Hello,

We build table-top automation cells and want our own six-axis robot arm, about 500 a year. The first cell polishes porcelain coffee cups. For that one we also need a single three-finger hand that feels how hard each finger presses. The hand is research work: it will change often, and it must come off to make way for other tools. The cup is 58 mm across, 48 mm high and weighs 70 g.

The arm must carry 2 kg at its tool flange besides the hand, and reach 432 mm from the shoulder axis to the wrist centre. It should turn at least 140° each way on its foot, move every joint at 180°/s or more, and return to a taught point within 0.05 mm. It must hold its load when the power fails, and know its position when power returns, without homing. One person installs it, so arm and hand together stay under 18 kg.

Our table has four M8 threads on a 135 mm square. Two holes for 6 mm locating pins lie 144 mm apart, 49 mm ahead of the square's centre. Fixtures 100 mm high on either side leave 180 mm between them. Tools fit ISO 9409-1-31.5-4-M5. Four 4 mm air lines and nine tool wires must reach the forearm without hanging outside the arm.

The cell's controller is a separate cabinet. It gives 200 V motor power, 300 W continuous in all, and 24 V. The room is dry; the arm needs IP30.

The maker has a general machine shop with sheet metal, welding, plastics, printing and electronics, and the usual foundries, forges, extruders, platers and catalogue suppliers within reach.

Regards

## Design

**What the stretched arm asks**

The worst case for weight is the arm level and stretched, with 2 kg at the flange and the hand on it. With estimated masses for load, hand, wrist, forearm, elbow and upper arm, J2 must hold 9.81 × (2×0.50 + 0.5×0.57 + 1.1×0.45 + 1.5×0.36 + 2.1×0.23 + 3.9×0.10) ≈ 31 N m. By estimate J3 needs about 13 N m, and J5 2.2 N m.

J1 carries no weight torque. It must swing about 1.2 kg m² of stretched links and load.

Reach comes from a 210 mm upper arm, a 75 mm elbow offset and a 210 mm forearm: 210 + √(75² + 210²) = 433 mm. The offset lets the forearm fold down in front of the upper arm.

**Drive on the left, cables on the right**

| Choice | Taken | Alternative, and why it loses |
|---|---|---|
| Gearing | strain wave on every axis | Planetary: 3 arcmin of backlash is 0.44 mm at 500 mm, against 0.05 allowed |
| J2 and J3 motors | across the upper arm, with belts | In line with J2: a 100 mm motor outside the drive's seat at 54 mm reaches at least 154 mm from the middle; the belt drive's cover ends at 100 |
| J1 motor | upright inside a pedestal, no belt | Beside the pedestal it would take the cable loop's trough |
| Cables | through hollow pivots | Outside: forbidden up to the forearm |
| Links | cast, hollow | From billet: the upper arm would start as about 16 kg of aluminium |
| Fingers | one servo and tendon each | A servo at every joint: six at 47 g, much of it out on the fingers |

J2, J3 and J5 are forks. The reducer's crossed rollers carry one side of the inner link and a ball bearing on a hollow pivot carries the other. The pivot slides in its bearing with a wave washer, so the reducer alone places the link.

**Torque against gears and screws**

Output is motor torque × ratio × 0.7, capped by the reducer. At J4 the hollow reducer's drag, an estimated 0.06 N m at the motor, comes off first.

| Axis | Motor | Ratio | Speed, °/s | Needed, N m | Rated / peak, N m |
|---|---|---|---|---|---|
| J1 | 80 W | 120 | 270 | acceleration | 21.4 / 64 |
| J2 | 80 W | 181.8 | 202.5 | 31 | 32.5 / 82 |
| J3 | 50 W | 140 | 270 | 13 | 14 / 36 |
| J4 | 40 W | 102 | 324 | 2.2 | 4.8 / 14 |
| J5 | 30 W | 100 | 324 | 2.2 | 4.5 / 11 |
| J6 | 30 W | 100 | 324 | acceleration | 4.5 / 11 |

- J2 decides the belt ratio. At 36:20 teeth its motor turns 202.5 × 181.8 / 6 = 6,136 rpm, of 6,500 allowed.
- J1 at rated torque reaches full speed in 1.2 × 4.71 / 21.4 ≈ 0.26 s, before the rotor's own inertia.
- J2's fixed gear ring is held by sixteen M3 screws on a 62 mm circle. By friction they hold 16 × 3.3 kN × 0.15 × 31 mm = 246 N m, against 82.
- Where such screws bear on a casting (J1 and J4), a bare head would press 225 MPa. A356-T6 yields at about 165. Hard 7 mm washers bring it to 112.

**A pedestal as tall as its motor**

The J1 motor's face lies 113 mm above the table and the motor is 100 mm long, so it ends at 13 mm, just above the floor plate. That sets the pedestal's top at 126 mm. The foot is 160 mm wide, and the base's sockets and air ports go to the rear, clear of the side fixtures. A lug under the shoulder meets polyurethane buffers at ±162°, 2° past the working range.

**Pieces and processes**

| Pieces | Material | Process | What it asks of the shape |
|---|---|---|---|
| Base, shoulder, upper arm, elbow, forearm, wrist | A356-T6 | sand cast, milled, painted | draft, 2 mm stock on most milled faces |
| Six side covers, wrist cap | ABS | injection moulded | 2.2 mm walls; 2° draft on the side covers |
| Loop tray | HDPE | injection moulded | 1° draft, a slide for its window |
| Connector, floor and J5 motor plates, user panel, loop driver, J4 bracket | DC01 | laser, zinc | flat; the bracket has one bend |
| Arm motor plates, stop block | S235 | laser, zinc | the block is also milled |
| Motor adapters, input housings, centring bush | 6061-T6 | turned | bores and seats on one axis |
| Input shafts | C45 | turned, ground | hardened seal track |
| Pivots, tool flange | C45 | turned, blackened | |
| Cable bushes, J4 sleeve | acetal | turned | smooth bore for the lines |
| Felt rings | felt | die cut | flat |
| Hand adapter, body, palm, links, tips | PETG | filament printed | no tooling for a one-off |
| Backup board | FR4 | etched, placed | |

At 500 a year sand cores give the closed hollow links without dies. The covers curve both ways and need sunk screw wells, so they are moulded.

Motors with brakes and encoders, reducers, belts, pulleys, bearings, seals, servos and force sensors are bought.

**Getting wires and air past six joints**

- At J1 the harness runs in a 16 mm sleeve. It rolls as a U between a tray in the base and a half ring under the shoulder.
- At J2 and J3 it crosses on the axis, through bushes of 23 mm bore for bundles of 15 and 14 mm.
- At J4 it takes a slack turn round the elbow's rear, then passes a 15.4 mm sleeve in the hollow reducer.
- At J5 three thin leads lie in one loose turn on each side of a 10 mm bush.
- An earth wire runs from link to link through no plug.

Three lithium cells keep the encoders' turn counts.

**Fingers that close on a tendon**

Each servo winds a tendon on a 12 mm drum and closes both joints; an elastic cord opens them. Each joint opens 18°, which moves the pad out by about 35 mm. At the rated 0.4 N m the tendon pulls 0.4 / 0.0065 = 62 N. With levers of 16 and 77 mm at the knuckle, that gives about 13 N at the pad, less about 1 N for the cord. At an assumed friction of 0.3, the cup's 0.7 N needs 0.8 N a pad at rest; polishing adds a force that the brief doesn't give. A 15 N sensor behind each pad closes the loop.

The servos have no brake, and without current the cords may open the fingers. So the hand's 6 V supply and controller, which stand outside the arm, run on through a power cut from a 12 V, 7 Ah lead battery, and a buzzer, not in the model yet, is to call someone to take the cup. At rated torque the three servos draw 2.5 A × 6 V = 15 W, controller and sensors an estimated 1 W. With a converter of 85% that is 19 W. At that current a lead battery gives about 80% of its 84 Wh; if age leaves half, it lasts 34 / 19 ≈ 1.8 h.

**Assembly and service**

The shoulder is bolted to the base from below, then the J1 motor goes up into the pedestal. Upper arm, elbow, forearm and wrist follow, with the reducers fitted on the bench. The harness is drawn through with its contacts crimped on but without plug housings; belts are tensioned by sliding the motor plates, and the covers close before the hand goes on. The hand's adapter is screwed to the flange first. The cage then slides into it with its servos in, and three M3 cross screws go in from outside, into nuts glued in the cage's wall. With their heads inside, the servos would have to come out at every change of tool. The J1 motor comes out from below with the shoulder still on, once the arm is off the table. The connector plate has spare cable behind it, so it can lie flat while cells are changed.

**Check against the brief**

| Target | Verdict |
|---|---|
| 2 kg besides the hand | not shown with the load's centre at the flange: J2 31 of 32.5 N m, J3 13 of 14, on estimated masses; weigh the links and redo the sum before release. Missed with 2 kg held in the pads, which adds 2 × 9.81 × 0.156 = 3.1 N m and puts J2 to J5 over rated torque, though under peak |
| Reach 432 mm | met, 433 |
| ±140° on the foot | met, ±160° |
| 180°/s | not shown under load: motor speeds allow 202.5, but lifting the stretched arm at 180°/s takes 31 × 3.14 / 0.7 = 139 W from J2's 80 W motor, and 13 × 3.14 / 0.7 = 58 W from J3's 50 W motor; check their short-time torque at 5,454 and 4,200 rpm |
| 0.05 mm | to be tested |
| Holds without power | missed at J2 to J5 if a belt breaks. With whole belts, brakes on all six arm motors must hold, J2's 31 / 181.8 = 0.17 N m; their torque is still to be specified and tested. Missed at the hand, which has no brake: by calculation its battery keeps the grip for 1.8 hours, and after that it may let go of the cup |
| No homing | absolute encoders with backup cells; to be tested |
| Under 18 kg | met, 15.5 |
| Table, 180 mm gap, ISO flange | met: holes on a 135 mm square, pins 144 mm apart and 49 ahead, foot 160 mm wide, four M5 on 31.5 mm |
| Four air lines, nine wires | met, to a panel on the forearm |
| 300 W continuous | to be tested; the motors' ratings add up to 310 W, so the cell's program must pause the arm before its mean draw passes 300 W, which may lengthen the cycle |
| IP30 | to be tested; the hand is open |
| Cup held, force felt | to be tested, once the polishing force is known |
| Hand comes off | met: three cross screws from outside, then the adapter's four M5 screws; the servos stay in |

Weak spots, all still open:

- With hand and load together at 2 kg and the load out in the pads, J3 works at about its rated torque.
- The brakes of J2 to J5 sit ahead of their belts, so a broken belt lets go of the joint.
- J3 must stay under 151° while J4 is more than 10° from zero, or the forearm meets the upper arm.
- The hand's own lead runs over the wrist. Plugged in, it limits J5 to 75°, and to 30° while J6 turns up to 60° either way.
- J4 twists the harness by an estimated 400° a metre, which needs a life test.
- The cells must be changed one at a time.
- At stall the servos can overload the finger sensors, so the hand's controller must cap them.
- Tooling and castings are not costed.

Next steps. The model below has none of them yet, and it can't be released before 1 and 3 are done and 2 is answered:

1. Move the brakes of J2 to J5 from the motors to the reducers' input shafts, behind the belts. Their size and room have to be worked out, and J2 can bear little more weight.
2. Ask the buyer whether the hand must ever hold 2 kg; that would take stronger drives at J2 to J5, and fingers and sensors for more than the 2 × 9.81 / (3 × 0.3) ≈ 22 N a pad that just holds it at rest. Ask too how hard the cups are polished, and whether J5 and J6 may be limited as above.
3. Give each finger drive a lock that grips without current, and put the limits on joints and finger force into the controllers.

design.py (build123d, millimetres) builds the pieces and their assembly, and ends with product, the parts list, where each made piece names the folder of its shop programs. Its other words: bodies: what moves as one, the first standing still; joins: how the copies of a body hold; joints: a tree, each at 0 in the pose drawn; couples: gears, screws, belts and cables; cables: drawn only; order: each copy with the way it comes from, and how far; show: about six seconds of the product at work; stands: false if it is held, hung or bolted down; mounted: what a wall, door or bench holds; part_of: the larger machine; yearly: how many are made in a year; spec: the ratings, loads, sizes and flows of such a product; drives: what moves each axis; tools: tool points with their payload. Part 1 of 4:

FILE: design.py
"""Six-axis table-top robot arm (2 kg, 432 mm reach) with a tendon-driven three-finger hand that holds a cup.

Each link is drawn about its own joint with X forward, Y to the robot's left and Z up.
The left side of every link carries the drive, the right side the harness.
"""
import functools
import math
from collections import namedtuple

from build123d import *


# ---- Axes
SHOULDER_HEIGHT, UPPER_ARM, ELBOW_OFFSET, FOREARM, WRIST = 280, 210, 75, 210, 70
POSE = {"J1": 0, "J2": 44, "J3": 61, "J4": 0, "J5": 75, "J6": 3}
LIMITS = {"J1": (-160, 160), "J2": (-120, 120), "J3": (19, 160), "J4": (-160, 160), "J5": (-120, 120), "J6": (-360, 360)}

# ---- Castings, mouldings and fits
WALL, STOCK, GRINDING_STOCK, DRAFT = 4, 2, 0.4, math.tan(math.radians(1.2))
COVER_WALL, COVER_DRAFT, COVER_GAP = 2.2, math.tan(math.radians(2)), 1
COVER_FILLET, BOSS_FILLET = COVER_WALL / 2, COVER_WALL / 4  # inside the covers
EDGE_BREAK = 0.35  # the mill breaks the castings' open cut edges by this much; it is not drawn
WELL_D, BOSS_D = 8, 10
LEAD_IN, PILOT_PLAY, BOND_PLAY, SLIP, SOFT_GRIP, BUSH_GRIP, BARB = 0.5, 0.04, 0.02, 0.05, 0.2, 0.08, 0.2
BARB_RAMP = 1.2  # the length of the cone in each pivot's mouth, which squeezes the barb of its cable bush
CLOSE_PLAY = 0.02  # of the pilots that centre a wave generator, and of the pivots in their bearings
PITCH = {2: 0.4, 2.5: 0.45, 3: 0.5, 4: 0.7, 5: 0.8, 8: 1.25}
CLEAR = {2: 2.4, 2.5: 2.9, 3: 3.4, 4: 4.5, 5: 5.5}
CAP_HEADS = {2: (3.8, 1.5), 2.5: (4.5, 2), 3: (5.5, 2.5), 4: (7, 3), 5: (8.5, 4), 8: (13, 6)}  # ISO 4762: head, key
NUTS = {3: (5.5, 2.4), 4: (7, 3.2), 5: (8, 2.5)}  # ISO 4032, and ISO 4035 for M5: across flats, height
LOCK_WASHERS = {3: (6, 3.2, 0.4), 4: (8, 4.3, 0.5)}  # DIN 6798 A: outside, bore, thickness
WASHER_M3 = (7, 3.2, 0.5)  # ISO 7089

# ---- Base
FOOT, FOOT_R, FOOT_TOP, FOOT_BOLTS, FOOT_HOLE = 160, 10, 15, 135, 10
FOOT_PINS, FOOT_PIN_D, FOOT_PIN_H, EARTH_Z, WASHER_T = [(49, 72), (49, -72)], 6, 10, 14, 1.6
COLUMN_R, RIM_R, BASE_FLOOR, BASE_HEIGHT, BASE_WALL = 77, 84, 7, 155, 5
BOX_REAR, BOX_HALF = 140, 56.5
BOX_EDGE = 1  # a cast chamfer round the connector plate's seat
BOX_SIDE = [(-30, 24, 16), (-30, 132, 16), (-80, 132, 16), (-170, 118, 16), (-170, 24, 16)]
PEDESTAL_D, PEDESTAL_BORE = 96, 83
PEDESTAL_TOP, PEDESTAL_DECK, PEDESTAL_PILOT, COLLAR_D, COLLAR_H = 126, 6, 51, 80, 3
BASE_CLAMP_AT = (-49, -12.5, 36)
PLATE_Z, PLATE_SIZE, PLATE_T = 73, (108, 126), 3
PLATE_SCREWS = [(x, y) for x in (-48, 48) for y in (-56, 0, 56)]
MAIN_SOCKET, MAIN_SOCKET_D, MAIN_SOCKET_BOLTS = (21, -17), 40, 36
USER_SOCKET, USER_SOCKET_D = (-25, -40), 16
EARTH_STUD, STUD_D = (-6, -53), 4
BASE_AIR = [(-15, 2), (-34, 2), (-34, -18), (-15, -18)]
BOARD_AT, BOARD_SIZE, BOARD_T, BOARD_LIFT = (-26, 31), (38, 34), 1.6, 8
BOARD_HOLES = [(-15, -13), (15, 13), (-15, 13), (15, -13)]
CELLS_AT, CELL_STEP, CELL_Z, CELL_D, CELL_LENGTH = (19.5, 28), 15.5, 11.5, 14.5, 50.5  # IEC size 14505
FLOOR_PLATE_D, FLOOR_PLATE_T, FLOOR_PLATE_BOLTS = 100, 1.5, 90
ROOF_SEAT, ROOF_SCREWS = 143, [(-95, 43), (-95, -43)]
STOP_Z, STOP_T, STOP_SCREWS, STOP_EAR, STOP_EAR_T = 148, 12, [(-109, 9.5), (-109, -9.5)], 5.5, 5
STOP_ANGLE, BUFFER_R, BUFFER_Z, BUFFER_D, BUFFER_H = LIMITS["J1"][1] + 2, 93, 154.5, 12, 14  # the lug meets a buffer squarely at that angle

# ---- Shoulder: side outlines are circles (x, z, radius) that a taut band would run round; a negative radius is a hollow
SHOULDER_FOOT = BASE_HEIGHT + 1 - SHOULDER_HEIGHT
CHEEK_SIDE = [(0, 0, 55), (-93, -62, -56), (-78, -141, 20), (78, -141, 20), (93, -62, -56)]
CHEEK_IN, CHEEK_OUT, CHEEK_MOUTH, CHEEK_EDGE, CHEEK_BLEND, EAVE_BLEND = 47.5, 78, 84, 3, 4, 4
ROOF_SIDE = [(0, -92, 20), (-110, -152, 20), (110, -152, 20)]
BELL = [(RIM_R, -115), (96, -50), (104, 60)]
SIDE_BOSS_Z, SIDE_BOSS_Y, SIDE_BOSS_PITCH = 182 - SHOULDER_HEIGHT, 89, 15
J1_LUG, LUG_HALF = [(87, SHOULDER_FOOT - 5, 2), (93.5, SHOULDER_FOOT - 1.5, 5.5), (80, SHOULDER_FOOT + 7, 3)], 9
RIM_NUB, RIM_NUB_X, NUB_PROUD = (9, 5), -74.5, 1.2
BUMPER_Y, BUMPER_D, BUMPER_H, BUMPER_ANGLE = 22, 15, 6, LIMITS["J2"][1] + 1

# ---- Upper arm
ARM_SIDE = [(0, 0, 55), (54.5 - 900, 40, 900), (0, UPPER_ARM, 42), (-76, 172, -40), (-79, 56, -40)]
EAR_GAP = 3  # between two faces that stay as cast
ARM_BARREL, ARM_EAR, ARM_MOUTH, ARM_FORK = 45, CHEEK_OUT + EAR_GAP, 93, 36.5  # each broad side of the shoulder is a cheek with the arm's ear outside it
ARM_SLOT = [(0, 111.5, -54), (-75, 115, 15), (-75, -70, 15), (75, -70, 15), (75, 115, 15)]
FELT_SIDE = [(0, 0, 53), (27, 58, 5), (*ARM_SLOT[0][:2], ARM_SLOT[0][2] - 0.7), (-22, 55.5, 5)]  # its tongue covers the J2 belt's way
ARM_CROTCH = [(-60, 172, 10), (15, 112, -50), (70, 163, 10), (70, 270, 10), (-60, 270, 10)]
ARM_MOTOR_X, SLOT_TRAVEL = 4, 4
MOTOR_PLATE_T, MOTOR_PLATE_SLOTS = 4, [(-26, -14), (26, -14), (26, 3), (-26, 3)]
MOTOR_PLATE = [(-26, -16), (26, -16), (26, 4), (16, 16), (-16, 16), (-26, 4)]

# ---- Elbow and forearm
SEAM, SEAM_GAP, LINK_HALF, LINK_CROWN = 87, 1, 46, 3
ELBOW_SIDE = [(115, 50, 20), (115, 100, 20), (50, 120 - 700, 700), (-65, ELBOW_OFFSET, 36), (-33, 56, 20), (0, 0, -42), (63, 60, 30)]
NECK_SIDE, NECK_HALF = [(0, 0, 41), (58, 48, 12), (-30, 56, 12)], 34
FOREARM_SIDE = [(0, 0, 40), (-95, 45 - 700, 700), (-150, 25, 20), (-150, -25, 20), (-95, 700 - 45, 700)]
FOREARM_REAR = SEAM + SEAM_GAP / 2 - FOREARM
FORK_HALF, FORK_DEPTH, FORK_R = 35.5, 62, 28
INDEX_X, INDEX_D, INDEX_LENGTH = 37, 3.4, 7.5
TOP_BOSS_X, TOP_BOSS_Z, TOP_BOSS_PITCH = 60, 122, 26
PANEL_AT, PANEL_SIZE, PANEL_T = (-100, 17, 41.5), (38, 38), 2
PANEL_SCREWS = [(x, y) for x in (-15.5, 15.5) for y in (-15, 15)]
PANEL_AIR, PANEL_SOCKET = [(-5.5, 0), (5.5, 0), (5.5, 11), (-5.5, 11)], (0, -10.5)
J4_FACE, J4_WALL, J4_BULKHEAD = 90, 6, 47.5
J4_MOTOR_AT, J4_BRACKET_Y, J4_BRACKET_X, J4_BRACKET_SLOTS = (30, 25, 15.5), 44, 52.5, (-8, 8)
J5_MOTOR_AT, THIN_PLATE_T, J5_PLATE_SLOTS = (-85, -18.5), 2, [(-18.5, -9), (18.5, -9), (18.5, 9), (-18.5, 9)]

# ---- Wrist and flange (ISO 9409-1-31.5-4-M5)
WRIST_R, WRIST_HALF, NOSE_D, NOSE_END = 37.5, 33.5, 65, 45
CAP_HALF, CAP_EDGE, CAP_CORNER, CAP_END, CAP_SEAT, CAP_SCREWS = 23, 2, 7, 43, 23, [(0, -21), (0, 21)]
RING_D, RING_T, RING_BOLTS = 65, 11, 58.5
FLANGE_D, FLANGE_BACK, FLANGE_T, FLANGE_BOLTS = 52, 13.5, 6.5, 46
TOOL_PILOT, TOOL_BORE, TOOL_BORE_DEPTH, TOOL_BOLTS, TOOL_PIN = 40, 20, 6, 31.5, 5
J6_SPLINE_D, J6_SPLINE_T, J6_ADAPTER_T, J6_ADAPTER_BOLTS, J6_HEAD_SEAT = 48, 6, 6, 40, 3.2
J6_COUNTERBORE, J6_RING = 6.4, (35, 0.6)  # round the motor screws' heads; bore and cord of the O-ring that seals outside them

# ---- Side covers. rows: (place along the link, y of the seam, y of the crown); screws: (x, z, the way to the nearest edge)
Cover = namedtuple("Cover", "side along middle inset rows edge screws end flat")
ARM_COVER = Cover(ARM_SIDE, (0, 0, 1), 0, 1.5, ((-70, 86, 93), (-20, 88, 98.5), (40, 88.5, 100), (95, 86, 97.5), (150, 74, 84), (210, 65, 74), (270, 61, 68)), 10,
                  [(43, 42, 0), (-30, 42, 165), (35, 177, 0), (-26, 177, 180)], None, False)
ELBOW_COVER = Cover(ELBOW_SIDE, (1, 0, 0), ELBOW_OFFSET, 3, ((-120, 37, 46), (-60, 42, 52), (0, 45, 55), (80, LINK_HALF, 56), (150, LINK_HALF, 56)), 10,
                    [(69, 97, None), (69, 53, None), (-83, 75, None)], SEAM - SEAM_GAP / 2, False)
FOREARM_COVER = Cover(FOREARM_SIDE, (1, 0, 0), 0, 3, tuple((x, LINK_HALF, y) for x, y in ((-160, 52), (-122, 56), (-85, 58), (-30, 58), (10, 57), (50, 51))), 10,
                      [(-24, 33, 90), (-24, -33, -90), (-117, 0, 180)], FOREARM_REAR, True)
CROSS_CROWN = (70, 6)  # so far to either side, a cover's face falls by so much

# ---- Bought drives
Reducer = namedtuple("Reducer", "d bolts angles spline_d spline_bolts spline_angles teeth_d length flange spline_t shaft pins cord")  # cord: of the O-ring in the spline's face; only the threads in use are drawn
TWELVE, EIGHT, SIX = range(0, 360, 30), [22.5 + 45 * k for k in range(8)], [45, 90, 135, 225, 270, 315]
SIXTEEN = [22.5 * (k + 0.5) for k in range(16)]
SIZE_20 = Reducer(90, 84, TWELVE, 70, 62, SIXTEEN, 51, 33.5, 18, 10.5, 8, (45, 225), 1)
SIZE_17 = Reducer(80, 74, TWELVE, 60, 54, SIX, 43, 32.5, 18, 9, 25, (0, 180), None)
SIZE_14 = Reducer(70, 64, EIGHT, 50, 44, EIGHT, 36, 28.5, 14, 8.5, 8, (0, 180), 0.6)
SIZE_11 = Reducer(62, 56, SIX, 45, 37, [60 * k + 30 for k in range(6)], 28, 18.5, 10, 6.5, 5, (0, 180), 0.6)
HOLLOW_BORE, HOLLOW_END, SPIGOT, HUB_WALL, PIN_D, PIN_REACH = 19, 55, 2.7, 1.5, 3, 3.5
DIAMOND_HEAD, DIAMOND_LAND, DIAMOND_ANGLE, PIN_GRIP = 4, 0.6, 30, 0.015  # of the dowels that clock the splines
Motor = namedtuple("Motor", "frame stator brake encoder flange pilot bolts shaft shaft_length")
MOTOR_80 = Motor(40, 56, 25, 19, 5, 30, 46, 8, 25)
MOTOR_50 = Motor(40, 44, 25, 19, 5, 30, 46, 8, 25)
MOTOR_40 = Motor(25, 71, 17, 12, 6, 20, 28, 5, 14)
MOTOR_30 = Motor(25, 43, 17, 12, 6, 20, 28, 5, 14)
Pulley = namedtuple("Pulley", "teeth pitch bore belt flanged", defaults=[False])  # only the motors' pulleys have flanges, so that each belt slides on
PULLEY_20, PULLEY_28, PULLEY_36 = Pulley(20, 3, 8, 6, True), Pulley(28, 3, 8, 6), Pulley(36, 3, 8, 6)
PULLEY_25, PLAIN_25, PULLEY_50 = Pulley(25, 2, 5, 4, True), Pulley(25, 2, 5, 4), Pulley(50, 2, 25, 4)
SHAFT_FLAT, J1_ADAPTER_D, J1_ADAPTER_T, J1_ADAPTER_BOLTS, J1_TWIST = 0.5, 76, 7, 69, 45
Bearing = namedtuple("Bearing", "bore d width land grip flange", defaults=[0])  # C3 clearance; grip: of the outer ring, which keeps it tight in aluminium to 60 C; flange: its height and width
B685, B688, B6803, B6806 = Bearing(5, 11, 5, 6.9, 0.008), Bearing(8, 16, 5, 10.6, 0.01), Bearing(17, 26, 5, 19.9, 0.015, 1), Bearing(30, 42, 7, 33.8, 0.018, 1.5)
Seal = namedtuple("Seal", "shaft d width")
SEAL_5, SEAL_7, SEAL_8, SEAL_10 = Seal(5, 12, 4), Seal(7, 11, 2), Seal(8, 18, 4), Seal(10, 18, 4)
SEAL_AT, LUG_T, LUG_REACH, PLUG_D, PLUG_T = -2, 0.8, 11, 8, 5

# ---- Forked joints. face: the reducer's face from the middle; wall: the cheek there; flange, reach: of the input housing; far_wall: the cheek under the pivot
Fork = namedtuple("Fork", "reducer face wall flange reach bearing seal support pulley far_wall")
J2_FORK = Fork(SIZE_20, 46, 8, 5, 36, B688, SEAL_10, B6806, PULLEY_36, 8)
J3_FORK = Fork(SIZE_14, 35, 8, 5, 21, B688, SEAL_10, B6806, PULLEY_28, 8)
J5_FORK = Fork(SIZE_11, 34.5, 4.5, 3, 11.5, B685, SEAL_7, B6803, PLAIN_25, 6.5)
J2_MOTOR_AT, J3_MOTOR_AT = (ARM_MOTOR_X, 66, 89.6), (ARM_MOTOR_X, 40, 135.2)  # for belts of 264 and 222

# ---- Harness fixings and earth points
LOWER_BUNDLE, UPPER_BUNDLE, WRIST_BUNDLE = 15, 14, 6  # the trunk packs to 14.2 and 13.3; soft tape fills each clamp, so that the air tubes stay round
CLAMP_T, CLAMP_W, CLAMP_HALF, CLAMP_TOP, CLAMP_MIDDLE = 1, 6, 9.5, 23, 13
CLIP_WALL, CLIP_TAB = 1.5, 4
TRAY_Z, TRAY_H, TRAY_R, TRAY_BORE, TRAY_WALL, TRAY_DRAFT = BASE_FLOOR + BASE_WALL, 138, 69.1, 106, 2, math.tan(math.radians(1))
TRAY_WINDOW, TRAY_SCREWS = [(-53, -20), (29, -20), (25, 56, 8), (-49, 56, 8)], [(-52, 32), (-52, -32)]
LOOP_D, LOOP_R, LOOP_REACH = 16, 59, 76  # the J1 loop: its sleeve, its circle round the pedestal, and how far its U bulges along that circle
LOOP_START, LOOP_DOWN, LOOP_TURN, LOOP_END = 232, 310, 369, 286  # the angles at which it enters the tray, meets its floor, turns up, and ends on the driver
SERVICE_X, SERVICE_HALF, SERVICE_TOP, SERVICE_R = -86, 37, 121, 24  # the trunk's spare arch in the rear box: its plane, half width, top and bend radius
DRIVER_T, DRIVER_IN, DRIVER_OUT, DRIVER_SPAN, DRIVER_BOLTS, DRIVER_ANGLES, DRIVER_CLIP_R = 2, 47, 76, 176, 104, (305, 15, 90), 72
ELBOW_CLIP_AT, FOREARM_CLIP_AT, CHEEK_CLIP_AT, WRIST_CLIP_AT, COUPLING_AT = (32.5, -11, 52), (-106.5, 8.5, 12.5), (-29, -44, -10.5), (0, -23, -16), (-57, -44, -4)
COUPLING_SIZE, COUPLING_EAR, LEAD_PLUG, LEAD_PITCH, PLUG_GRIP = (16, 21, 7.5), 15, (14, 8, 4.5), 10, 0.04
EARTH_AT = {"shoulder": (-24, -58, -26), "upper arm": (-11, -47, 178), "elbow": (51.5, -44, 84), "forearm": (-32, -44, 22), "wrist": (12.5, -23, 12.5)}

# ---- Hand: Z points away from the flange
ADAPTER_T, TAB_W, TAB_H, TAB_T, CROSS_SCREW_Z = 6, 22, 23, 4.8, 17
SERVO_FACE, TAB_FACE, BODY_WALL, BODY_TWIST, PRINT_PLAY, TAB_PLAY, SERVO_BOSS = 29, 32, 4, 45, 0.3, 0.15, 7.5
DISC_D, DISC_Z, DISC_T, PALM_T, PALM_BOLTS, PALM_WELL = 78, 61, 4, 21, 48, (19, 16)
SERVO_SIZE, SERVO_BACK, SERVO_Z, SERVO_SHAFT, SERVO_HOLES = (20, 40), 27.5, 33.5, 10, [(x, y) for x in (-5, 5) for y in (-24, 24)]
KNUCKLE_R, KNUCKLE_Z, LINK_LENGTH, LINK_LEAN, TIP_LEAN = 44, 77, 47, 7, -12
LINK_W, FINGER_W, FINGER_T, TIP_LENGTH, SENSOR_AT = 13, 23, 17, 49, 33
SENSOR_SIZE, SENSOR_PROUD, PAD_D, PAD_T = (6, 20, 7), 3, 13, 3
TENDON_R, TENDON_AT, CORD_AT, SPOOL_D, SPOOL_TURNS, SPOOL_SQUEEZE, FINGER_OPENS = 30, 16, 22, 12, 90, 35, 18
CORD_R, CORD_D, STOP_REACH, TENDON_EYE = 35.5, 2, 10.5, (-9.7, 41)
PIVOT_SLEEVE_D, LIMITER_D, WASHER_M5 = 5, 8, (10, 5.3, 1)
CUP_D, CUP_H, CUP_FOOT, CUP_Z = 58, 48, 40, 149


# ================================================================ Shapes that many pieces share
def polar(r, angle):
    return r * math.cos(math.radians(angle)), r * math.sin(math.radians(angle))


def bolt_circle(d, angles):
    return [polar(d / 2, a) for a in angles]


def corners_of(w, h, x=0, y=0):
    return [(x + i * w / 2, y + j * h / 2) for i, j in ((-1, -1), (1, -1), (1, 1), (-1, 1))]


def rounded_box(w, h, r, x=0, y=0):
    return [(*p, r) for p in corners_of(w - 2 * r, h - 2 * r, x, y)]


SQUARE, FOUR, THREE = (0, 90, 180, 270), (45, 135, 225, 315), (0, 120, 240)
FRONT, REAR, LEFT, RIGHT, UP, DOWN = (1, 0, 0), (-1, 0, 0), (0, 1, 0), (0, -1, 0), (0, 0, 1), (0, 0, -1)


def facing(way, x=0, y=0, z=0):
    """The plane through a point whose normal looks that way."""
    return Plane((x, y, z), x_dir=(0, way[0], 0) if way[0] else (1, 0, 0), z_dir=way)


def bend(a, b, c, r):
    """Start, middle and end of the arc of radius r in the corner a-b-c."""
    u, v = (a - b).normalized(), (c - b).normalized()
    half = math.radians(u.get_angle(v)) / 2
    return b + u * (r / math.tan(half)), b + (u + v).normalized() * (r / math.sin(half) - r), b + v * (r / math.tan(half))


def polygon(points):
    """A face through corners (x, y) or (x, y, radius)."""
    at = [Vector(*p[:2]) for p in points]
    turns = [bend(at[k - 1], at[k], at[(k + 1) % len(at)], p[2]) if len(p) > 2 else (at[k],) for k, p in enumerate(points)]
    edges = []
    for turn, after in zip(turns, turns[1:] + turns[:1]):
        edges += [Edge.make_three_point_arc(*turn)] if len(turn) > 1 else []
        edges += [Edge.make_line(turn[-1], after[0])] if (turn[-1] - after[0]).length > 1e-6 else []
    return Face(Wire(edges))


def turned(profile, at=Plane.XY):
    """A profile of (radius, height) revolved about the plane's normal."""
    return at.location * Solid.revolve(Plane.XZ * polygon(profile), 360, Axis.Z)


def slab(points, z0, z1, at=Plane.XY):
    return Solid.extrude(at.offset(z0) * polygon(points), at.z_dir * (z1 - z0))


def block(x0, x1, y0, y1, z0, z1):
    return Solid.make_box(x1 - x0, y1 - y0, z1 - z0, Plane((x0, y0, z0)))


def rods(d, z0, z1, points=((0, 0),), at=Plane.XY):
    return [Solid.make_cylinder(d / 2, z1 - z0, Plane(at.from_local_coords((*p, z0)), at.x_dir, at.z_dir)) for p in points]


def tube(d, bore, z0, z1, at=Plane.XY):
    return turned([(bore / 2, z0), (d / 2, z0), (d / 2, z1), (bore / 2, z1)], at)


def tangents(circles, inset=0):
    """Start, end and outward normal of the straight run from each circle (x, y, radius) to the next, anticlockwise."""
    rounds, runs = [(Vector(x, y), r - inset) for x, y, r in circles], []
    for (a, ra), (b, rb) in zip(rounds, rounds[1:] + rounds[:1]):
        way, lean = (b - a).normalized(), (ra - rb) / (b - a).length
        normal = way * lean + Vector(way.Y, -way.X) * math.sqrt(1 - lean**2)
        runs.append((a + normal * ra, b + normal * rb, normal))
    return runs


def outline(circles, inset=0):
    runs, edges = tangents(circles, inset), []
    for (_, last, normal), (start, end, _) in zip(runs[-1:] + runs, runs):
        edges += [Edge.make_tangent_arc(last, Vector(-normal.Y, normal.X), start), Edge.make_line(start, end)]
    return Wire(edges)


def lofted(circles, levels, at=Plane.XY, ruled=True):
    """A loft of one outline through levels of (height, inset)."""
    if len(levels) == 2 and levels[0][1] == levels[1][1]:
        return Solid.extrude(at.offset(levels[0][0]) * Face(outline(circles, levels[0][1])), at.z_dir * (levels[1][0] - levels[0][0]))
    return Solid.make_loft([at.offset(h) * outline(circles, inset) for h, inset in levels], ruled)


def across(circles, levels, ruled=True):
    """A side outline lofted along Y through levels of (y, inset)."""
    return lofted(circles, [(-y, inset) for y, inset in levels], Plane.XZ, ruled)


def drafted(circles, half, inset=0):
    """A side outline drawn to both sides of the parting plane, with draft."""
    return across(circles, [(-half, inset + half * DRAFT), (0, inset), (half, inset + half * DRAFT)])


def crowned(circles, half, inset=0):
    """The same with the crown of the elbow and forearm."""
    drop = lambda y: y * DRAFT + (LINK_CROWN - LINK_HALF * DRAFT) * (y / LINK_HALF) ** 2
    left, right = (across(circles, [(s * y, inset + drop(y)) for y in (0, half / 2, half)], ruled=False) for s in (1, -1))
    return left.fuse(right)


def softened(solid, r, *levels):
    """The solid with its edges rounded in the planes y = level."""
    return solid.fillet(r, [e for e in solid.edges() if any(all(abs((e @ t).Y - y) < 1e-3 for t in (0, 0.5, 1)) for y in levels)])


def both_sides(shape):
    return [shape, shape.mirror(Plane.XZ)]


# ================================================================ Machined features: each lies on a plane that looks toward the tool
Pocket = namedtuple("Pocket", "name at corners cutter rise")  # all that a cutter sweeps inside the corners, from the plane up
Bore = namedtuple("Bore", "name at d depth rise cored fit", defaults=(0, False))  # cored: what is open before
Holes = namedtuple("Holes", "name at points kind d depth rise", defaults=(0,))  # kind: drill, ream, tap or spotface
BackChamfer = namedtuple("BackChamfer", "name at d depth")  # the lead-in on the far mouth of a bore
DRILL_POINT = math.tan(math.radians(20))


def drilled_size(cut):
    """Diameter and depth of the drill that goes before a tap or reamer."""
    if cut.kind == "tap":
        return cut.d - PITCH[cut.d], cut.depth + 2 * PITCH[cut.d]
    return (cut.d - 0.2, cut.depth + 1) if cut.kind == "ream" else (cut.d, cut.depth)


def removed_by(cut):
    if isinstance(cut, Pocket):
        return [lofted([(*p, cut.cutter / 2) for p in cut.corners], [(0, 0), (cut.rise, 0)], cut.at)]
    r = cut.d / 2
    if isinstance(cut, BackChamfer):
        return [turned([(0, 0), (r + cut.depth, 0), (r - cut.depth, 2 * cut.depth), (0, 2 * cut.depth)], cut.at)]
    if isinstance(cut, Bore):
        mouth = [(r, -LEAD_IN), (r + LEAD_IN, 0), (r + LEAD_IN, cut.rise)] if cut.fit else [(r, cut.rise)]
        return [turned([(0, -cut.depth), (r, -cut.depth), *mouth, (0, cut.rise)], cut.at)]
    d, depth = drilled_size(cut)
    tip = 0 if cut.kind == "spotface" else d / 2 * DRILL_POINT
    hole = turned([(0, -depth - tip), (d / 2, -depth), (d / 2, -cut.depth), (r, -cut.depth), (r, cut.rise), (0, cut.rise)])
    return [cut.at.location * Pos(*p) * hole for p in cut.points]


def machined(blank, cuts):
    with BuildPart() as piece:
        add(blank)
        if cuts:
            add([solid for cut in cuts for solid in removed_by(cut)], mode=Mode.SUBTRACT)
    return piece.part


def reducer_seat(name, mouth, size, depth, cored):
    """The pocket that centres a reducer's flange, and its threads."""
    return [Bore(f"{name} reducer seat", mouth, size.d + PILOT_PLAY, depth, 0, cored, True),
            Holes(f"{name} reducer threads", mouth.offset(-depth), bolt_circle(size.bolts, size.angles), "tap", 3, 9.5)]


def pin_holes(name, face, size, depth, hand=1):
    """Two dowels clock each circular spline; hand is -1 where the tool comes from the spline's side."""
    return Holes(f"{name} spline dowels", face, bolt_circle(size.spline_bolts, [hand * a for a in size.pins]), "ream", PIN_D, depth + 1)


def barrel_cuts(name, fork, d):
    """The inner link of a forked joint: reducer on the left, flanged support bearing on the right, in a seat that runs right through so that both are bored in line."""
    half, bearing = fork.face - 1, fork.support
    left, right = facing(LEFT, y=half), facing(RIGHT, y=-half)
    return [*reducer_seat(name, left, fork.reducer, fork.reducer.length - 1, fork.reducer.d - 22),
            Bore(f"{name} right face", right, d, 0, STOCK + 1, bearing.d - 8), Bore(f"{name} bearing flange recess", right, bearing.d + 2 * bearing.flange + 1, bearing.flange, 0, bearing.d - 6),
            Bore(f"{name} bearing seat", right.offset(-bearing.flange), bearing.d - bearing.grip, 12, 0, bearing.d - 6, True)]


def pivot_size(fork):
    """Pilot, bolt circle, flange and bore of a hollow pivot."""
    bore = fork.support.bore
    return bore + 5, bore + 12, bore + 20, bore - 4


def fork_cuts(name, fork, z, end):
    """The two cheeks of a forked joint; their inner pads are milled from the fork's open end."""
    size, (pilot, bolts, flange, _) = fork.reducer, pivot_size(fork)
    left, right = facing(LEFT, 0, fork.face + fork.wall, z), facing(RIGHT, 0, -fork.face - fork.far_wall, z)
    reach, cutter = size.spline_d / 2 + 2, 20
    span = (2 * reach, 2 * fork.face - cutter)
    return [Pocket(f"{name} inner pads", facing(end, z=z).offset(-reach), corners_of(*(span if end == UP else span[::-1])), cutter, 2 * reach),
            Bore(f"{name} housing face", left, size.spline_d + 4, 0, STOCK + 0.5, size.teeth_d - 6), Bore(f"{name} housing pilot", left, size.teeth_d, fork.wall + 3, 0, size.teeth_d - 6, True),
            Holes(f"{name} spline screws", left, bolt_circle(size.spline_bolts, size.spline_angles), "drill", CLEAR[3], fork.wall + 3), pin_holes(name, left, size, fork.wall),
            Bore(f"{name} pivot face", right, flange + 4, 0, STOCK + 0.5, pilot - 6), Bore(f"{name} pivot pilot", right, pilot, fork.far_wall + 3, 0, pilot - 6, True),
            Holes(f"{name} pivot threads", right, bolt_circle(bolts, FOUR), "tap", 3, fork.far_wall + 3.5)]


def fork_pads(fork, z):
    """The cast pads on both cheeks, whose sloping rims lead the inner link in, and the holes cored in them."""
    size, (pilot, _, flange, _) = fork.reducer, pivot_size(fork)
    sides = ((facing(LEFT, 0, fork.face, z), size.spline_d, size.teeth_d, fork.wall), (facing(RIGHT, 0, -fork.face, z), flange, pilot, fork.far_wall))
    pads = [turned([(0, -STOCK), (d / 2 + 1, -STOCK), (d / 2 + 1, 0), (d / 2 + 4, 2), (d / 2 + 1, 2), (d / 2 + 1, wall + STOCK), (0, wall + STOCK)], at) for at, d, _, wall in sides]
    return pads, [tube(bore - 2 * STOCK, 0, -STOCK - 1, wall + STOCK + 1, at) for at, _, bore, wall in sides]


def earth_seat(body):
    return facing(LEFT if body == "wrist" else RIGHT, *EARTH_AT[body])


def earth_boss(body):
    return tube(WELL_D, 0, -8, STOCK, earth_seat(body))


def earth_cuts(body):
    """A bare seat, masked against paint, and a thread that holds nothing but the link's earth lugs."""
    return [Holes("earth seat", earth_seat(body), [(0, 0)], "spotface", BOSS_D, 0, STOCK + 1), Holes("earth thread", earth_seat(body), [(0, 0)], "tap", 3, 6)]


def clip_thread(at, depth=6, way=RIGHT):
    return Holes("clip thread", facing(way, *at), [(0, 0)], "tap", 3, depth)


def barrel_hubs(fork, d):
    """The cast hubs inside an inner link, and the rooms cored in them."""
    size, bearing, half = fork.reducer, fork.support, fork.face - 1
    left, right, seat = facing(LEFT), facing(RIGHT), fork.face - size.length
    hubs = [tube(d, 0, seat - 7, half - 1, left), tube(bearing.d + 10, 0, half - bearing.width - 3, half + STOCK, right)]
    return hubs, [tube(size.d - 2 * STOCK, 0, seat + STOCK, half + 3, left), tube(size.d - 16, 0, seat - 8, seat + 3, left), tube(bearing.d - 5, 0, half - bearing.width - 4, half + 3, right)]


# ================================================================ Side covers and their seats
def along_link(cover, s, y, aside=0):
    return Vector(cover.along) * s + Vector(0, y, 0) + Vector(cover.along[::-1]) * (cover.middle + aside)


@functools.cache
def seam_points(rows):
    return Edge.make_spline([(s, y) for s, y, _ in rows]).positions([k / 300 for k in range(301)])


def rim_height(cover, x, z):
    return min(seam_points(cover.rows), key=lambda p: abs(p.X - Vector(x, 0, z).dot(Vector(cover.along)))).Y


def seat_height(cover, x, z):
    """A cover stands on its rim if that is flat, else on bosses just above the rim."""
    return LINK_HALF if cover.flat else round(rim_height(cover, x, z) + 2)


def between_rims(cover, lift=0, reach=150):
    """All that lies between the seams of a link's two covers."""
    sides = [[along_link(cover, s, way * (y + lift), -reach) for s, y, _ in cover.rows] for way in (1, -1)]
    seams = [Edge.make_line(side[0], side[-1]) if cover.flat else Edge.make_spline(side) for side in sides]
    return Solid.extrude(Face(Wire(seams + [Edge.make_line(sides[0][k], sides[1][k]) for k in (0, -1)])), Vector(cover.along[::-1]) * 2 * reach)


def cover_dome(cover, wall=0):
    """The cover's outer body, or with a wall the room under it; both run on below the seam."""
    (half, fall), (_, seams, crowns) = CROSS_CROWN, zip(*cover.rows)
    low, middle, sections = min(seams) - 8, (min(seams) + max(seams)) / 2, []
    for s, _, y in cover.rows:
        a, b, c, d, top = (along_link(cover, s, *p) for p in ((y - wall - fall, -half), (0, -half), (0, half), (y - wall - fall, half), (y - wall, 0)))
        sections.append(Wire([Edge.make_spline([d, top, a]), Edge.make_line(a, b), Edge.make_line(b, c), Edge.make_line(c, d)]))
    with BuildPart() as dome:
        add(across(cover.side, [(y, cover.inset + wall + (y - middle) * COVER_DRAFT) for y in (low, max(crowns) + 2)]))
        add(Solid.make_loft(sections), mode=Mode.INTERSECT)
        fillet(dome.faces().filter_by(lambda f: f.normal_at().Y > 0.9).edges(), cover.edge - wall)
        if cover.end:
            way = math.copysign(1, cover.end)
            split(bisect_by=Plane((cover.end - way * wall, LINK_HALF, 0), z_dir=(way, COVER_DRAFT, 0)), keep=Keep.BOTTOM)
    return dome.part


def toward_edge(x, z, angle, r, length=14):
    dx, dz = polar(length, angle)
    return [(x, z, r), (x + dx, z + dz, r)]


def cover_wells(cover, wall=0):
    """The wells that sink the screw heads; with a wall, the plastic round them, tied to the side wall."""
    wells = []
    for x, z, angle in cover.screws:
        floor, r = seat_height(cover, x, z) + (0 if wall else COVER_WALL), WELL_D / 2 + wall
        if angle is not None and (wall or cover.flat):
            wells.append(across(toward_edge(x, z, angle, r), [(floor, 0), (floor + 20, -20 * COVER_DRAFT)]))
        else:
            wells.append(turned([(0, 0), (r, 0), (r + 20 * COVER_DRAFT, 20), (0, 20)], facing(LEFT, x, floor, z)))
    return wells


def cover_seats(cover, way):
    return [facing(way, x, way[1] * seat_height(cover, x, z), z) for x, z, _ in cover.screws]


def cover_holes(cover):
    return [tube(CLEAR[3], 0, 0, COVER_WALL + 1, at) for at in cover_seats(cover, LEFT)]


def under_cover(cover):
    return between_rims(cover, 0 if cover.flat else COVER_GAP)


def cover_room(cover):
    """The hollow under a cover. Those with an end wall are rounded along it and at the roots of their bosses."""
    dome, bosses = cover_dome(cover, COVER_WALL), cover_wells(cover, 0.75 * COVER_WALL)
    if not cover.end:
        return dome.cut(*bosses)
    with BuildPart() as room:
        add(dome)
        end_wall = room.faces().sort_by(Axis.X)[-1 if cover.end > 0 else 0]
        fillet(end_wall.edges().sort_by(Axis.Y)[1:], COVER_FILLET)
        add(bosses, mode=Mode.SUBTRACT)
        fillet([edge for edge in room.edges(Select.NEW) if edge.center().Y > LINK_HALF + SLIP], BOSS_FILLET)
    return room.part


def side_cover(cover):
    with BuildPart() as shell:
        add(cover_dome(cover))
        add(cover_room(cover), mode=Mode.SUBTRACT)
        add(under_cover(cover), mode=Mode.SUBTRACT)
        add(cover_wells(cover), mode=Mode.SUBTRACT)
        add(cover_holes(cover), mode=Mode.SUBTRACT)
    return shell.part


def cover_posts(cover):
    return [tube(WELL_D, 0, -6, STOCK, at) for way in (LEFT, RIGHT) for at in cover_seats(cover, way)]


def cover_cuts(cover):
    seats = cover_seats(cover, LEFT) + cover_seats(cover, RIGHT)
    faces = [Holes("cover bosses", at, [(0, 0)], "spotface", BOSS_D, 0, STOCK + 1) for at in seats if not cover.flat]
    return faces + [Holes("cover threads", at, [(0, 0)], "tap", 3, 8 if cover.flat else 9) for at in seats]


# ================================================================ Base
PLATE_FACE = facing(REAR, -BOX_REAR, 0, PLATE_Z)
STOP_FACE, ROOF_FACE = facing(UP, z=STOP_Z), facing(UP, z=ROOF_SEAT)
EARTH_THREAD = Holes("earth thread", facing(FRONT, FOOT / 2, 0, EARTH_Z), [(0, 0)], "tap", 3, 10)
FIXTURE_HOLES = Holes("fixture holes", facing(DOWN, z=BASE_FLOOR), bolt_circle(122, SQUARE), "drill", PLUG_D, BASE_WALL + 2)  # they hold the casting on the mill and are plugged
CLAMP_THREADS = Holes("harness clamp threads", facing(REAR, *BASE_CLAMP_AT), [(0, y) for _, y in bolt_circle(pivot_size(J2_FORK)[1], (45, -45))], "tap", 3, 6)


def base_skin(wall=0):
    """The flared column and the rear box; with a wall, the room inside them."""
    top = BASE_HEIGHT + STOCK + wall
    with BuildPart() as skin:
        add(softened(drafted(BOX_SIDE, BOX_HALF - wall, wall), 8 - wall, BOX_HALF - wall, wall - BOX_HALF))
        split(bisect_by=PLATE_FACE.offset(GRINDING_STOCK + wall), keep=Keep.BOTTOM)
        if not wall:
            chamfer(skin.faces().sort_by(Axis.X)[0].edges(), BOX_EDGE + GRINDING_STOCK)
        add(turned([(0, BASE_FLOOR + wall), (COLUMN_R - wall, BASE_FLOOR + wall), (COLUMN_R - wall, 126, 70), (RIM_R - wall, 145, 6), (RIM_R - wall, top), (0, top)]))
    return skin.part


def base_foot():
    """Four feet under a square flange, with a gusset at each corner and an arch on each side."""
    corner, bow = FOOT_BOLTS / math.sqrt(2), 700
    plan = [c for a in SQUARE for c in ((*polar(FOOT / 2 - bow, a), bow), (*polar(corner, a + 45), FOOT_R))]
    with BuildPart() as foot:
        add(turned([(0, -STOCK), (115, -STOCK), (115, FOOT_TOP + 1), (70, 21), (0, 21)]))
        add([turned([(0, 14), (40, 14), (25, 27, 30), (12, 52), (0, 52)], facing(UP, *p)) for p in bolt_circle(124, FOUR)])
        add(drafted(rounded_box(84, 50, 12, 0, 12), FOOT / 2 + 2))
        add(lofted(plan, [(-STOCK, 0), (60, 0)]), mode=Mode.INTERSECT)
        add(both_sides(across(rounded_box(72, 50, 7, 0, 5), [(40, 1), (FOOT / 2 + 2, 0)])), mode=Mode.SUBTRACT)
        add(slab([(-52, -4), (52, -4), (38, BASE_FLOOR, 12), (-38, BASE_FLOOR, 12)], -90, 90, Plane.YZ), mode=Mode.SUBTRACT)
    return foot.part


@functools.cache
def base_casting():
    with BuildPart() as base:
        add(base_skin())
        add(base_foot())
        add(base_skin(BASE_WALL), mode=Mode.SUBTRACT)
        # The pedestal carries J1; the harness loop runs in the trough round it.
        r, deck = PEDESTAL_D / 2, PEDESTAL_TOP - PEDESTAL_DECK - STOCK
        add(turned([(0, BASE_FLOOR - STOCK), (r + 3, BASE_FLOOR - STOCK), (r + 3, 12), (r, 15), (r, PEDESTAL_TOP + STOCK), (0, PEDESTAL_TOP + STOCK)]))
        add(tube(COLLAR_D, SIZE_20.spline_d - 2 * STOCK, PEDESTAL_TOP, PEDESTAL_TOP + COLLAR_H + STOCK))
        add(slab(corners_of(11, 48, 0, -2), -9, 0, CLAMP_THREADS.at))
        add(turned([(0, 0), (PEDESTAL_BORE / 2, 0), (PEDESTAL_BORE / 2, deck, 4), (PEDESTAL_PILOT / 2 - STOCK, deck), (PEDESTAL_PILOT / 2 - STOCK, 130), (0, 130)]), mode=Mode.SUBTRACT)
        add(lofted(rounded_box(30, 62, 8, -9, 47), [(30, 0), (55, 0)], facing(REAR)), mode=Mode.SUBTRACT)
        add([lofted([(x, y, 5), (math.copysign(BOX_HALF - 6 - BOX_EDGE, x), y, 5)], [(-10, 0), (GRINDING_STOCK, 0)], PLATE_FACE) for x, y in PLATE_SCREWS])
        add(drafted([(-114, STOP_Z - 6.5, 2), (-82, STOP_Z - 3, 2), (-89, STOP_Z, STOCK), (-114, STOP_Z, STOCK)], STOP_SCREWS[0][1] + STOP_EAR + 1))
        add(rods(11, -14, -5, STOP_SCREWS, STOP_FACE) + rods(11, -8, -1, ROOF_SCREWS, ROOF_FACE))
    return base.part


def base_cuts():
    under, pedestal, collar = facing(DOWN), facing(UP, z=PEDESTAL_TOP), facing(UP, z=PEDESTAL_TOP + COLLAR_H)
    bolts, screws = corners_of(FOOT_BOLTS, FOOT_BOLTS), bolt_circle(SIZE_20.spline_bolts, SIXTEEN)
    return [FIXTURE_HOLES, EARTH_THREAD, CLAMP_THREADS, Pocket("feet", under, corners_of(FOOT - 30, FOOT - 30), 50, STOCK + 0.5),
            Bore("floor plate seat", facing(DOWN, z=BASE_FLOOR), FLOOR_PLATE_D + 4, 0, BASE_FLOOR + 0.5, PEDESTAL_BORE - 4),
            Holes("floor plate threads", facing(DOWN, z=BASE_FLOOR), bolt_circle(FLOOR_PLATE_BOLTS, FOUR), "tap", 3, 8),
            Holes("loop tray threads", facing(DOWN, z=BASE_FLOOR), TRAY_SCREWS, "tap", 3, BASE_WALL + 1.5),
            Holes("bolt holes", under, bolts, "drill", FOOT_HOLE, FOOT_TOP + 2), Holes("reference holes", under, FOOT_PINS, "ream", FOOT_PIN_D, 26),
            Bore("J1 adapter seat", facing(DOWN, z=PEDESTAL_TOP - PEDESTAL_DECK), J1_ADAPTER_D + 2, 0, STOCK + 1, PEDESTAL_PILOT - 6), BackChamfer("pedestal pilot", pedestal.offset(-PEDESTAL_DECK), PEDESTAL_PILOT, 1),
            Holes("room for the tap in the collar", pedestal, bolt_circle(J1_ADAPTER_BOLTS, FOUR), "spotface", 5, 0, COLLAR_H), Holes("J1 adapter threads", pedestal, bolt_circle(J1_ADAPTER_BOLTS, FOUR), "tap", 3, PEDESTAL_DECK + 1.5),
            Bore("rim", facing(UP, z=BASE_HEIGHT), 2 * RIM_R + 4, 0, STOCK + 0.5, 2 * RIM_R - 16), Bore("collar face", collar, COLLAR_D + 4, 0, STOCK + 0.5, PEDESTAL_PILOT),
            Bore("J1 spline seat", collar, SIZE_20.spline_d + CLOSE_PLAY, COLLAR_H, 0, PEDESTAL_PILOT - 6, True), pin_holes("J1", pedestal.rotated((0, 0, -J1_TWIST)), SIZE_20, PEDESTAL_DECK, -1),
            Bore("pedestal pilot", pedestal, PEDESTAL_PILOT, PEDESTAL_DECK + 2, 0, PEDESTAL_PILOT - 6, True), Holes("J1 spline screws", pedestal, screws, "drill", CLEAR[3], PEDESTAL_DECK + 2),
            Holes("bolt seats", facing(UP, z=FOOT_TOP), bolts, "spotface", 21, 0, 20),
            Pocket("stop seat", STOP_FACE, corners_of(25, 28, -102), 10, STOCK + 0.5), Holes("stop threads", STOP_FACE, STOP_SCREWS, "tap", 5, 16),
            Holes("roof screw seats", ROOF_FACE, ROOF_SCREWS, "spotface", 11, 0, 4), Holes("roof threads", ROOF_FACE, ROOF_SCREWS, "tap", 5, 10),
            Pocket("connector plate seat", PLATE_FACE, corners_of(90, 110), 50, STOCK + 0.5), Holes("connector plate threads", PLATE_FACE, PLATE_SCREWS, "tap", 3, 7)]


def make_base():
    return machined(base_casting(), base_cuts())


# ================================================================ Shoulder
SIDE_BOSS = facing(LEFT, 0, SIDE_BOSS_Y, SIDE_BOSS_Z)
DRIVER_THREADS = Holes("loop driver threads", facing(DOWN, z=SHOULDER_FOOT), bolt_circle(DRIVER_BOLTS, [-a for a in DRIVER_ANGLES]), "tap", 3, 7)


def bumper_thread(run, way):
    """The seat on which a bumper lies flat against that straight of the upper arm's outline, when J2 overruns that way."""
    start, end, normal = tangents(ARM_SIDE, BUMPER_Y * DRAFT - BUMPER_H)[run]
    middle = end + (start - end).normalized() * BUMPER_D / 2
    seat = Plane((middle.X, BUMPER_Y, middle.Y), LEFT, (-normal.X, 0, -normal.Y))
    return Holes("bumper thread", Plane(Rot(0, way * BUMPER_ANGLE, 0) * seat.location), [(0, 0)], "tap", 4, 10)


BUMPER_THREADS = [bumper_thread(0, 1), bumper_thread(3, -1)]  # the second stands behind the first


def shoulder_skin(wall=0):
    """Two waisted cheeks on a saddle roof, inside a bell that flares from the base's rim."""
    low, inner, outer = SHOULDER_FOOT - STOCK - wall, CHEEK_IN + wall, CHEEK_OUT - wall
    cheek = softened(across(CHEEK_SIDE, [(inner, wall), (outer, wall + 1.5)]), 2 if wall else CHEEK_EDGE, inner, outer)
    (r0, z0), (r1, z1), (r2, z2) = BELL
    with BuildPart() as skin:
        add(across(ROOF_SIDE, [(-110, wall + 1.5), (-60, wall), (60, wall), (110, wall + 1.5)]))
        add(both_sides(cheek))
        if not wall:
            fillet([edge for edge in skin.edges(Select.NEW) if abs(abs(edge.center().Y) - CHEEK_IN) < 0.01 and edge.center().Z > low], CHEEK_BLEND)
        add(turned([(0, low), (r0 - wall, low), (r0 - wall, z0, 30), (r1 - wall, z1, 400), (r2 - wall, z2), (0, z2)]), mode=Mode.INTERSECT)
        if not wall:
            fillet(skin.edges().sort_by(Axis.Y)[-1], EAVE_BLEND)  # it runs on all round the eave
    return skin.part


@functools.cache
def shoulder_casting():
    low, r = SHOULDER_FOOT - STOCK, SIZE_20.d / 2
    pads, bores = fork_pads(J2_FORK, 0)
    hub = turned([(r - 8, low + 3.5), (r - 2, low + 3.5), (r - 2, low), (r + 4, low), (r + 4, -60), (r - 1, -60), (r - 1, low + 15), (r - 8, low + 12.5)])
    with BuildPart() as shoulder:
        add(shoulder_skin())
        add(shoulder_skin(WALL + 0.5), mode=Mode.SUBTRACT)
        add(hub & across(ROOF_SIDE, [(-60, 2), (60, 2)]))
        add(pads)
        add(bores + both_sides(tube(CHEEK_MOUTH, 0, CHEEK_OUT - 8, CHEEK_OUT + 1, facing(LEFT))), mode=Mode.SUBTRACT)
        add(drafted(J1_LUG, LUG_HALF))
        add(drafted([(x, SHOULDER_FOOT + z, 2) for x, z in ((77, 0.5), (80, 0.5), (80, 6), (72, 10))], LUG_HALF + 6))  # backs the lug inside the rim
        add(rods(WELL_D + 1, -10, STOCK, DRIVER_THREADS.points, DRIVER_THREADS.at) + [earth_boss("shoulder")])
        add(lofted([(-SIDE_BOSS_PITCH / 2, 0, 6), (SIDE_BOSS_PITCH / 2, 0, 6)], [(-8, -0.5), (STOCK, 0)], SIDE_BOSS))
        add(lofted([(-5, 17, 4.5), (5, 17, 4.5)], [(-7, -0.5), (-3, 0)], SIDE_BOSS))  # the index pad
        add(across(rounded_box(*RIM_NUB, 1, RIM_NUB_X, SHOULDER_FOOT + 1), [(15, 0), (55, 40 * DRAFT)]) & tube(2 * (RIM_R + NUB_PROUD), 2 * RIM_R - WALL, low, 0))
        add([tube(BUMPER_D + 1, 0, -depth, 0, cut.at) for cut, depth in zip(BUMPER_THREADS, (7, 16))])
        add(tube(BUMPER_D + 2, 0, 0, 5, BUMPER_THREADS[0].at), mode=Mode.SUBTRACT)
    return shoulder.part

def shoulder_cuts():
    under = facing(DOWN, z=SHOULDER_FOOT)
    return [Bore("rim and hub", under, 2 * RIM_R + 3, 0, 8, SIZE_20.d - 8),
            *reducer_seat("J1", under.rotated((0, 0, J1_TWIST)), SIZE_20, PEDESTAL_TOP + SIZE_20.length - SHOULDER_HEIGHT - SHOULDER_FOOT, SIZE_20.d - 20), *fork_cuts("J2", J2_FORK, 0, FRONT),
            *BUMPER_THREADS, DRIVER_THREADS, *earth_cuts("shoulder"),
            Pocket("side boss", SIDE_BOSS, corners_of(20, 4), 10, STOCK + 0.5), Holes("side threads", SIDE_BOSS, bolt_circle(SIDE_BOSS_PITCH, (0, 180)), "tap", 4, 10)]


def make_shoulder():
    return machined(shoulder_casting(), shoulder_cuts())


# ================================================================ Upper arm
J2_DECK, J3_DECK = facing(LEFT, *J2_MOTOR_AT), facing(LEFT, *J3_MOTOR_AT)


def upper_arm_skin(wall=0):
    """A barrel between the shoulder's cheeks, an ear outside each, and a fork for the elbow."""
    slot = across(ARM_SLOT, [(ARM_BARREL - wall, -wall), (120 if wall else ARM_EAR, -wall)])
    with BuildPart() as skin:
        add(drafted(ARM_SIDE, 100, wall))
        add(between_rims(ARM_COVER, wall), mode=Mode.INTERSECT)
        add(both_sides(softened(slot, 1.5 + wall, ARM_BARREL - wall, ARM_EAR)), mode=Mode.SUBTRACT)
        add(softened(across(ARM_CROTCH, [(-ARM_FORK - wall, -wall), (ARM_FORK + wall, -wall)]), 3 + wall, ARM_FORK + wall, -ARM_FORK - wall), mode=Mode.SUBTRACT)
    return skin.part


@functools.cache
def upper_arm_casting():
    (pads, bores), (hubs, rooms) = fork_pads(J3_FORK, UPPER_ARM), barrel_hubs(J2_FORK, 103)
    step = (J2_MOTOR_AT[2] + J3_MOTOR_AT[2]) / 2
    decks = [block(-60, 60, y - 6, y + STOCK, z0, z1) for y, z0, z1 in ((J2_MOTOR_AT[1], 50, step - 3), (J3_MOTOR_AT[1], step + 3, 156))]
    windows = [lofted(rounded_box(MOTOR_80.frame + 3, MOTOR_80.frame + 6, 5), [(-7, 0), (3, 0)], at) for at in (J2_DECK, J3_DECK)]
    bosses = [b for x, z, a in ARM_COVER.screws if z > step for b in both_sides(across(toward_edge(x, z, a, BOSS_D / 2), [(rim_height(ARM_COVER, x, z) - h, 0) for h in (10, 1.5)]))]
    with BuildPart() as arm:
        add(upper_arm_skin())
        add(upper_arm_skin(WALL).cut(*(d.cut(w) for d, w in zip(decks, windows)), *bosses), mode=Mode.SUBTRACT)
        add(pads + hubs + cover_posts(ARM_COVER) + [earth_boss("upper arm")])
        add(bores + rooms + both_sides(tube(ARM_MOUTH, 0, ARM_EAR - 1, 100, facing(LEFT))), mode=Mode.SUBTRACT)
        add(across([(0, 0, 23), (ARM_MOTOR_X, J2_MOTOR_AT[2], 17)], [(ARM_EAR - 2, 0), (100, 0)]), mode=Mode.SUBTRACT)  # the J2 belt's way
    return arm.part


def upper_arm_cuts():
    swept = [(x, y + math.copysign(SLOT_TRAVEL / 2 - 1, y)) for x, y in MOTOR_PLATE]
    decks = [cut for name, at in (("J2", J2_DECK), ("J3", J3_DECK))
             for cut in (Pocket(f"{name} motor deck", at, swept, 12, STOCK + 0.5), Holes(f"{name} motor plate threads", at, MOTOR_PLATE_SLOTS, "tap", 3, 7.5))]
    return [*barrel_cuts("J2", J2_FORK, 56), *fork_cuts("J3", J3_FORK, UPPER_ARM, UP), *decks, *cover_cuts(ARM_COVER), *earth_cuts("upper arm")]


def make_upper_arm():
    return machined(upper_arm_casting(), upper_arm_cuts())


# ================================================================ Elbow
ELBOW_FACE = facing(FRONT, SEAM - SEAM_GAP / 2, 0, ELBOW_OFFSET)
TOP_BOSS = facing(UP, TOP_BOSS_X, 0, TOP_BOSS_Z)
BRACKET_SEAT = facing(LEFT, J4_BRACKET_X, J4_BRACKET_Y, ELBOW_OFFSET + J4_MOTOR_AT[2])


def elbow_skin(wall=0):
    """The tapering housing on the J4 line, and its neck round J3."""
    with BuildPart() as skin:
        add(crowned(ELBOW_SIDE, LINK_HALF + 6, wall))
        add(between_rims(ELBOW_COVER, wall), mode=Mode.INTERSECT)
        add(drafted(NECK_SIDE, NECK_HALF - wall, wall))
        split(bisect_by=ELBOW_FACE.offset(STOCK + wall), keep=Keep.BOTTOM)
    return skin.part


@functools.cache
def elbow_casting():
    hubs, rooms = barrel_hubs(J3_FORK, 78)
    axis, seat = facing(FRONT, z=ELBOW_OFFSET), J4_FACE - SIZE_17.length
    x, z, _ = ELBOW_COVER.screws[-1]
    bosses = both_sides(across(toward_edge(x, z, 180, BOSS_D / 2, 20), [(rim_height(ELBOW_COVER, x, z) - h, 0) for h in (11, 2)]))
    lug = J4_BULKHEAD + 3 - ELBOW_CLIP_AT[0]  # it holds the harness well behind the J4 pulley and belt
    with BuildPart() as elbow:
        add(elbow_skin())
        add(elbow_skin(WALL).cut(block(J4_BULKHEAD, 120, -70, 70, -50, 140), *bosses), mode=Mode.SUBTRACT)
        add(hubs + cover_posts(ELBOW_COVER))
        add(lofted([(0, 0, 4.5), (lug, -3, 4.5)], [(-6, 0), (0, 0)], facing(RIGHT, *ELBOW_CLIP_AT)))
        add(lofted([(0, -TOP_BOSS_PITCH / 2, 6), (-52.5, 0, 60), (0, TOP_BOSS_PITCH / 2, 6), (52.5, 0, 60)], [(-5, 0), (1.5, 0)], TOP_BOSS))
        add(rooms + [tube(SIZE_17.d - 2 * STOCK, 0, seat + STOCK, 100, axis), tube(48, 0, J4_BULKHEAD - 1, 100, axis)], mode=Mode.SUBTRACT)
    return elbow.part


def elbow_cuts():
    return [*barrel_cuts("J3", J3_FORK, 56), Pocket("J4 seam face", ELBOW_FACE, corners_of(66, 66), 50, STOCK + 0.5),
            *reducer_seat("J4", ELBOW_FACE, SIZE_17, ELBOW_FACE.origin.X - J4_FACE + SIZE_17.length, 44),
            Pocket("bracket seat", BRACKET_SEAT, corners_of(8, BRACKET_W + BRACKET_TRAVEL - 3, -3), 8, 3), Holes("bracket threads", BRACKET_SEAT, [(0, v) for v in J4_BRACKET_SLOTS], "tap", 3, 7.5),
            Pocket("top boss", TOP_BOSS, corners_of(8, 34), 10, 2), Holes("top threads", TOP_BOSS, bolt_circle(TOP_BOSS_PITCH, (90, 270)), "tap", 4, 5.5), *cover_cuts(ELBOW_COVER),
            clip_thread(ELBOW_CLIP_AT, 7.5), *earth_cuts("elbow")]


def make_elbow():
    return machined(elbow_casting(), elbow_cuts())


# ================================================================ Forearm
FOREARM_FACE, PANEL_FACE = facing(REAR, FOREARM_REAR), facing(UP, *PANEL_AT)
J4_INSIDE = facing(FRONT, J4_FACE + J4_WALL - FOREARM)
J5_DECK = facing(LEFT, J5_MOTOR_AT[0], J5_FORK.face + J5_FORK.wall, J5_MOTOR_AT[1])


def fork_gap(wall=0, half=70):
    return lofted(rounded_box(3 * FORK_DEPTH + 2 * wall, 2 * (FORK_HALF + wall), FORK_R + wall, FORK_DEPTH / 2), [(-half, 0), (half, 0)])


def index_rib(way, y):
    """The ribs on the left cheek's nose and on the wrist line up at J5's zero."""
    return turned([(0, 0), (INDEX_D / 2, 0), (INDEX_D / 3, INDEX_LENGTH), (0, INDEX_LENGTH)], facing(way, INDEX_X, y))


def forearm_skin(wall=0):
    with BuildPart() as skin:
        add(crowned(FOREARM_SIDE, LINK_HALF + STOCK + wall, wall))
        split(bisect_by=FOREARM_FACE.offset(STOCK + wall), keep=Keep.BOTTOM)
    return skin.part


@functools.cache
def forearm_casting():
    pads, bores = fork_pads(J5_FORK, 0)
    web = J5_DECK.origin.Y + 1.6
    bosses = [b for x, z, a in FOREARM_COVER.screws for b in both_sides(across(toward_edge(x, z, a, BOSS_D / 2), [(FORK_HALF, 0), (60, 0)]))]
    deck = block(-130, -30, J5_FORK.face - 1, web, -60, 4).cut(lofted(rounded_box(30, 28, 4), [(-8, 0), (3, 0)], J5_DECK))
    with BuildPart() as forearm:
        add(forearm_skin())
        add(forearm_skin(WALL).cut(block(-140, J4_INSIDE.origin.X + 1, -70, 70, -60, 60), fork_gap(web - FORK_HALF), deck, *bosses), mode=Mode.SUBTRACT)
        add(fork_gap(), mode=Mode.SUBTRACT)
        add(pads + [lofted(rounded_box(*PANEL_SIZE, 3), [(-7, -3), (0.5, -3)], PANEL_FACE), index_rib(LEFT, FORK_HALF)])
        add(lofted([(0, 0, 4.5), (-8, 0, 4.5)], [(-6, 0), (0, 0)], facing(RIGHT, *FOREARM_CLIP_AT)))
        add([tube(BOSS_D, 0, -depth, 0, facing(RIGHT, *at)) for at, depth in ((CHEEK_CLIP_AT, 5), (COUPLING_AT, 14))] + [earth_boss("forearm")])
        add(bores + [tube(20, 0, -12, 3, FOREARM_FACE), lofted(rounded_box(24, 33, 3), [(-9, 0), (5, 0)], PANEL_FACE)], mode=Mode.SUBTRACT)
    return forearm.part
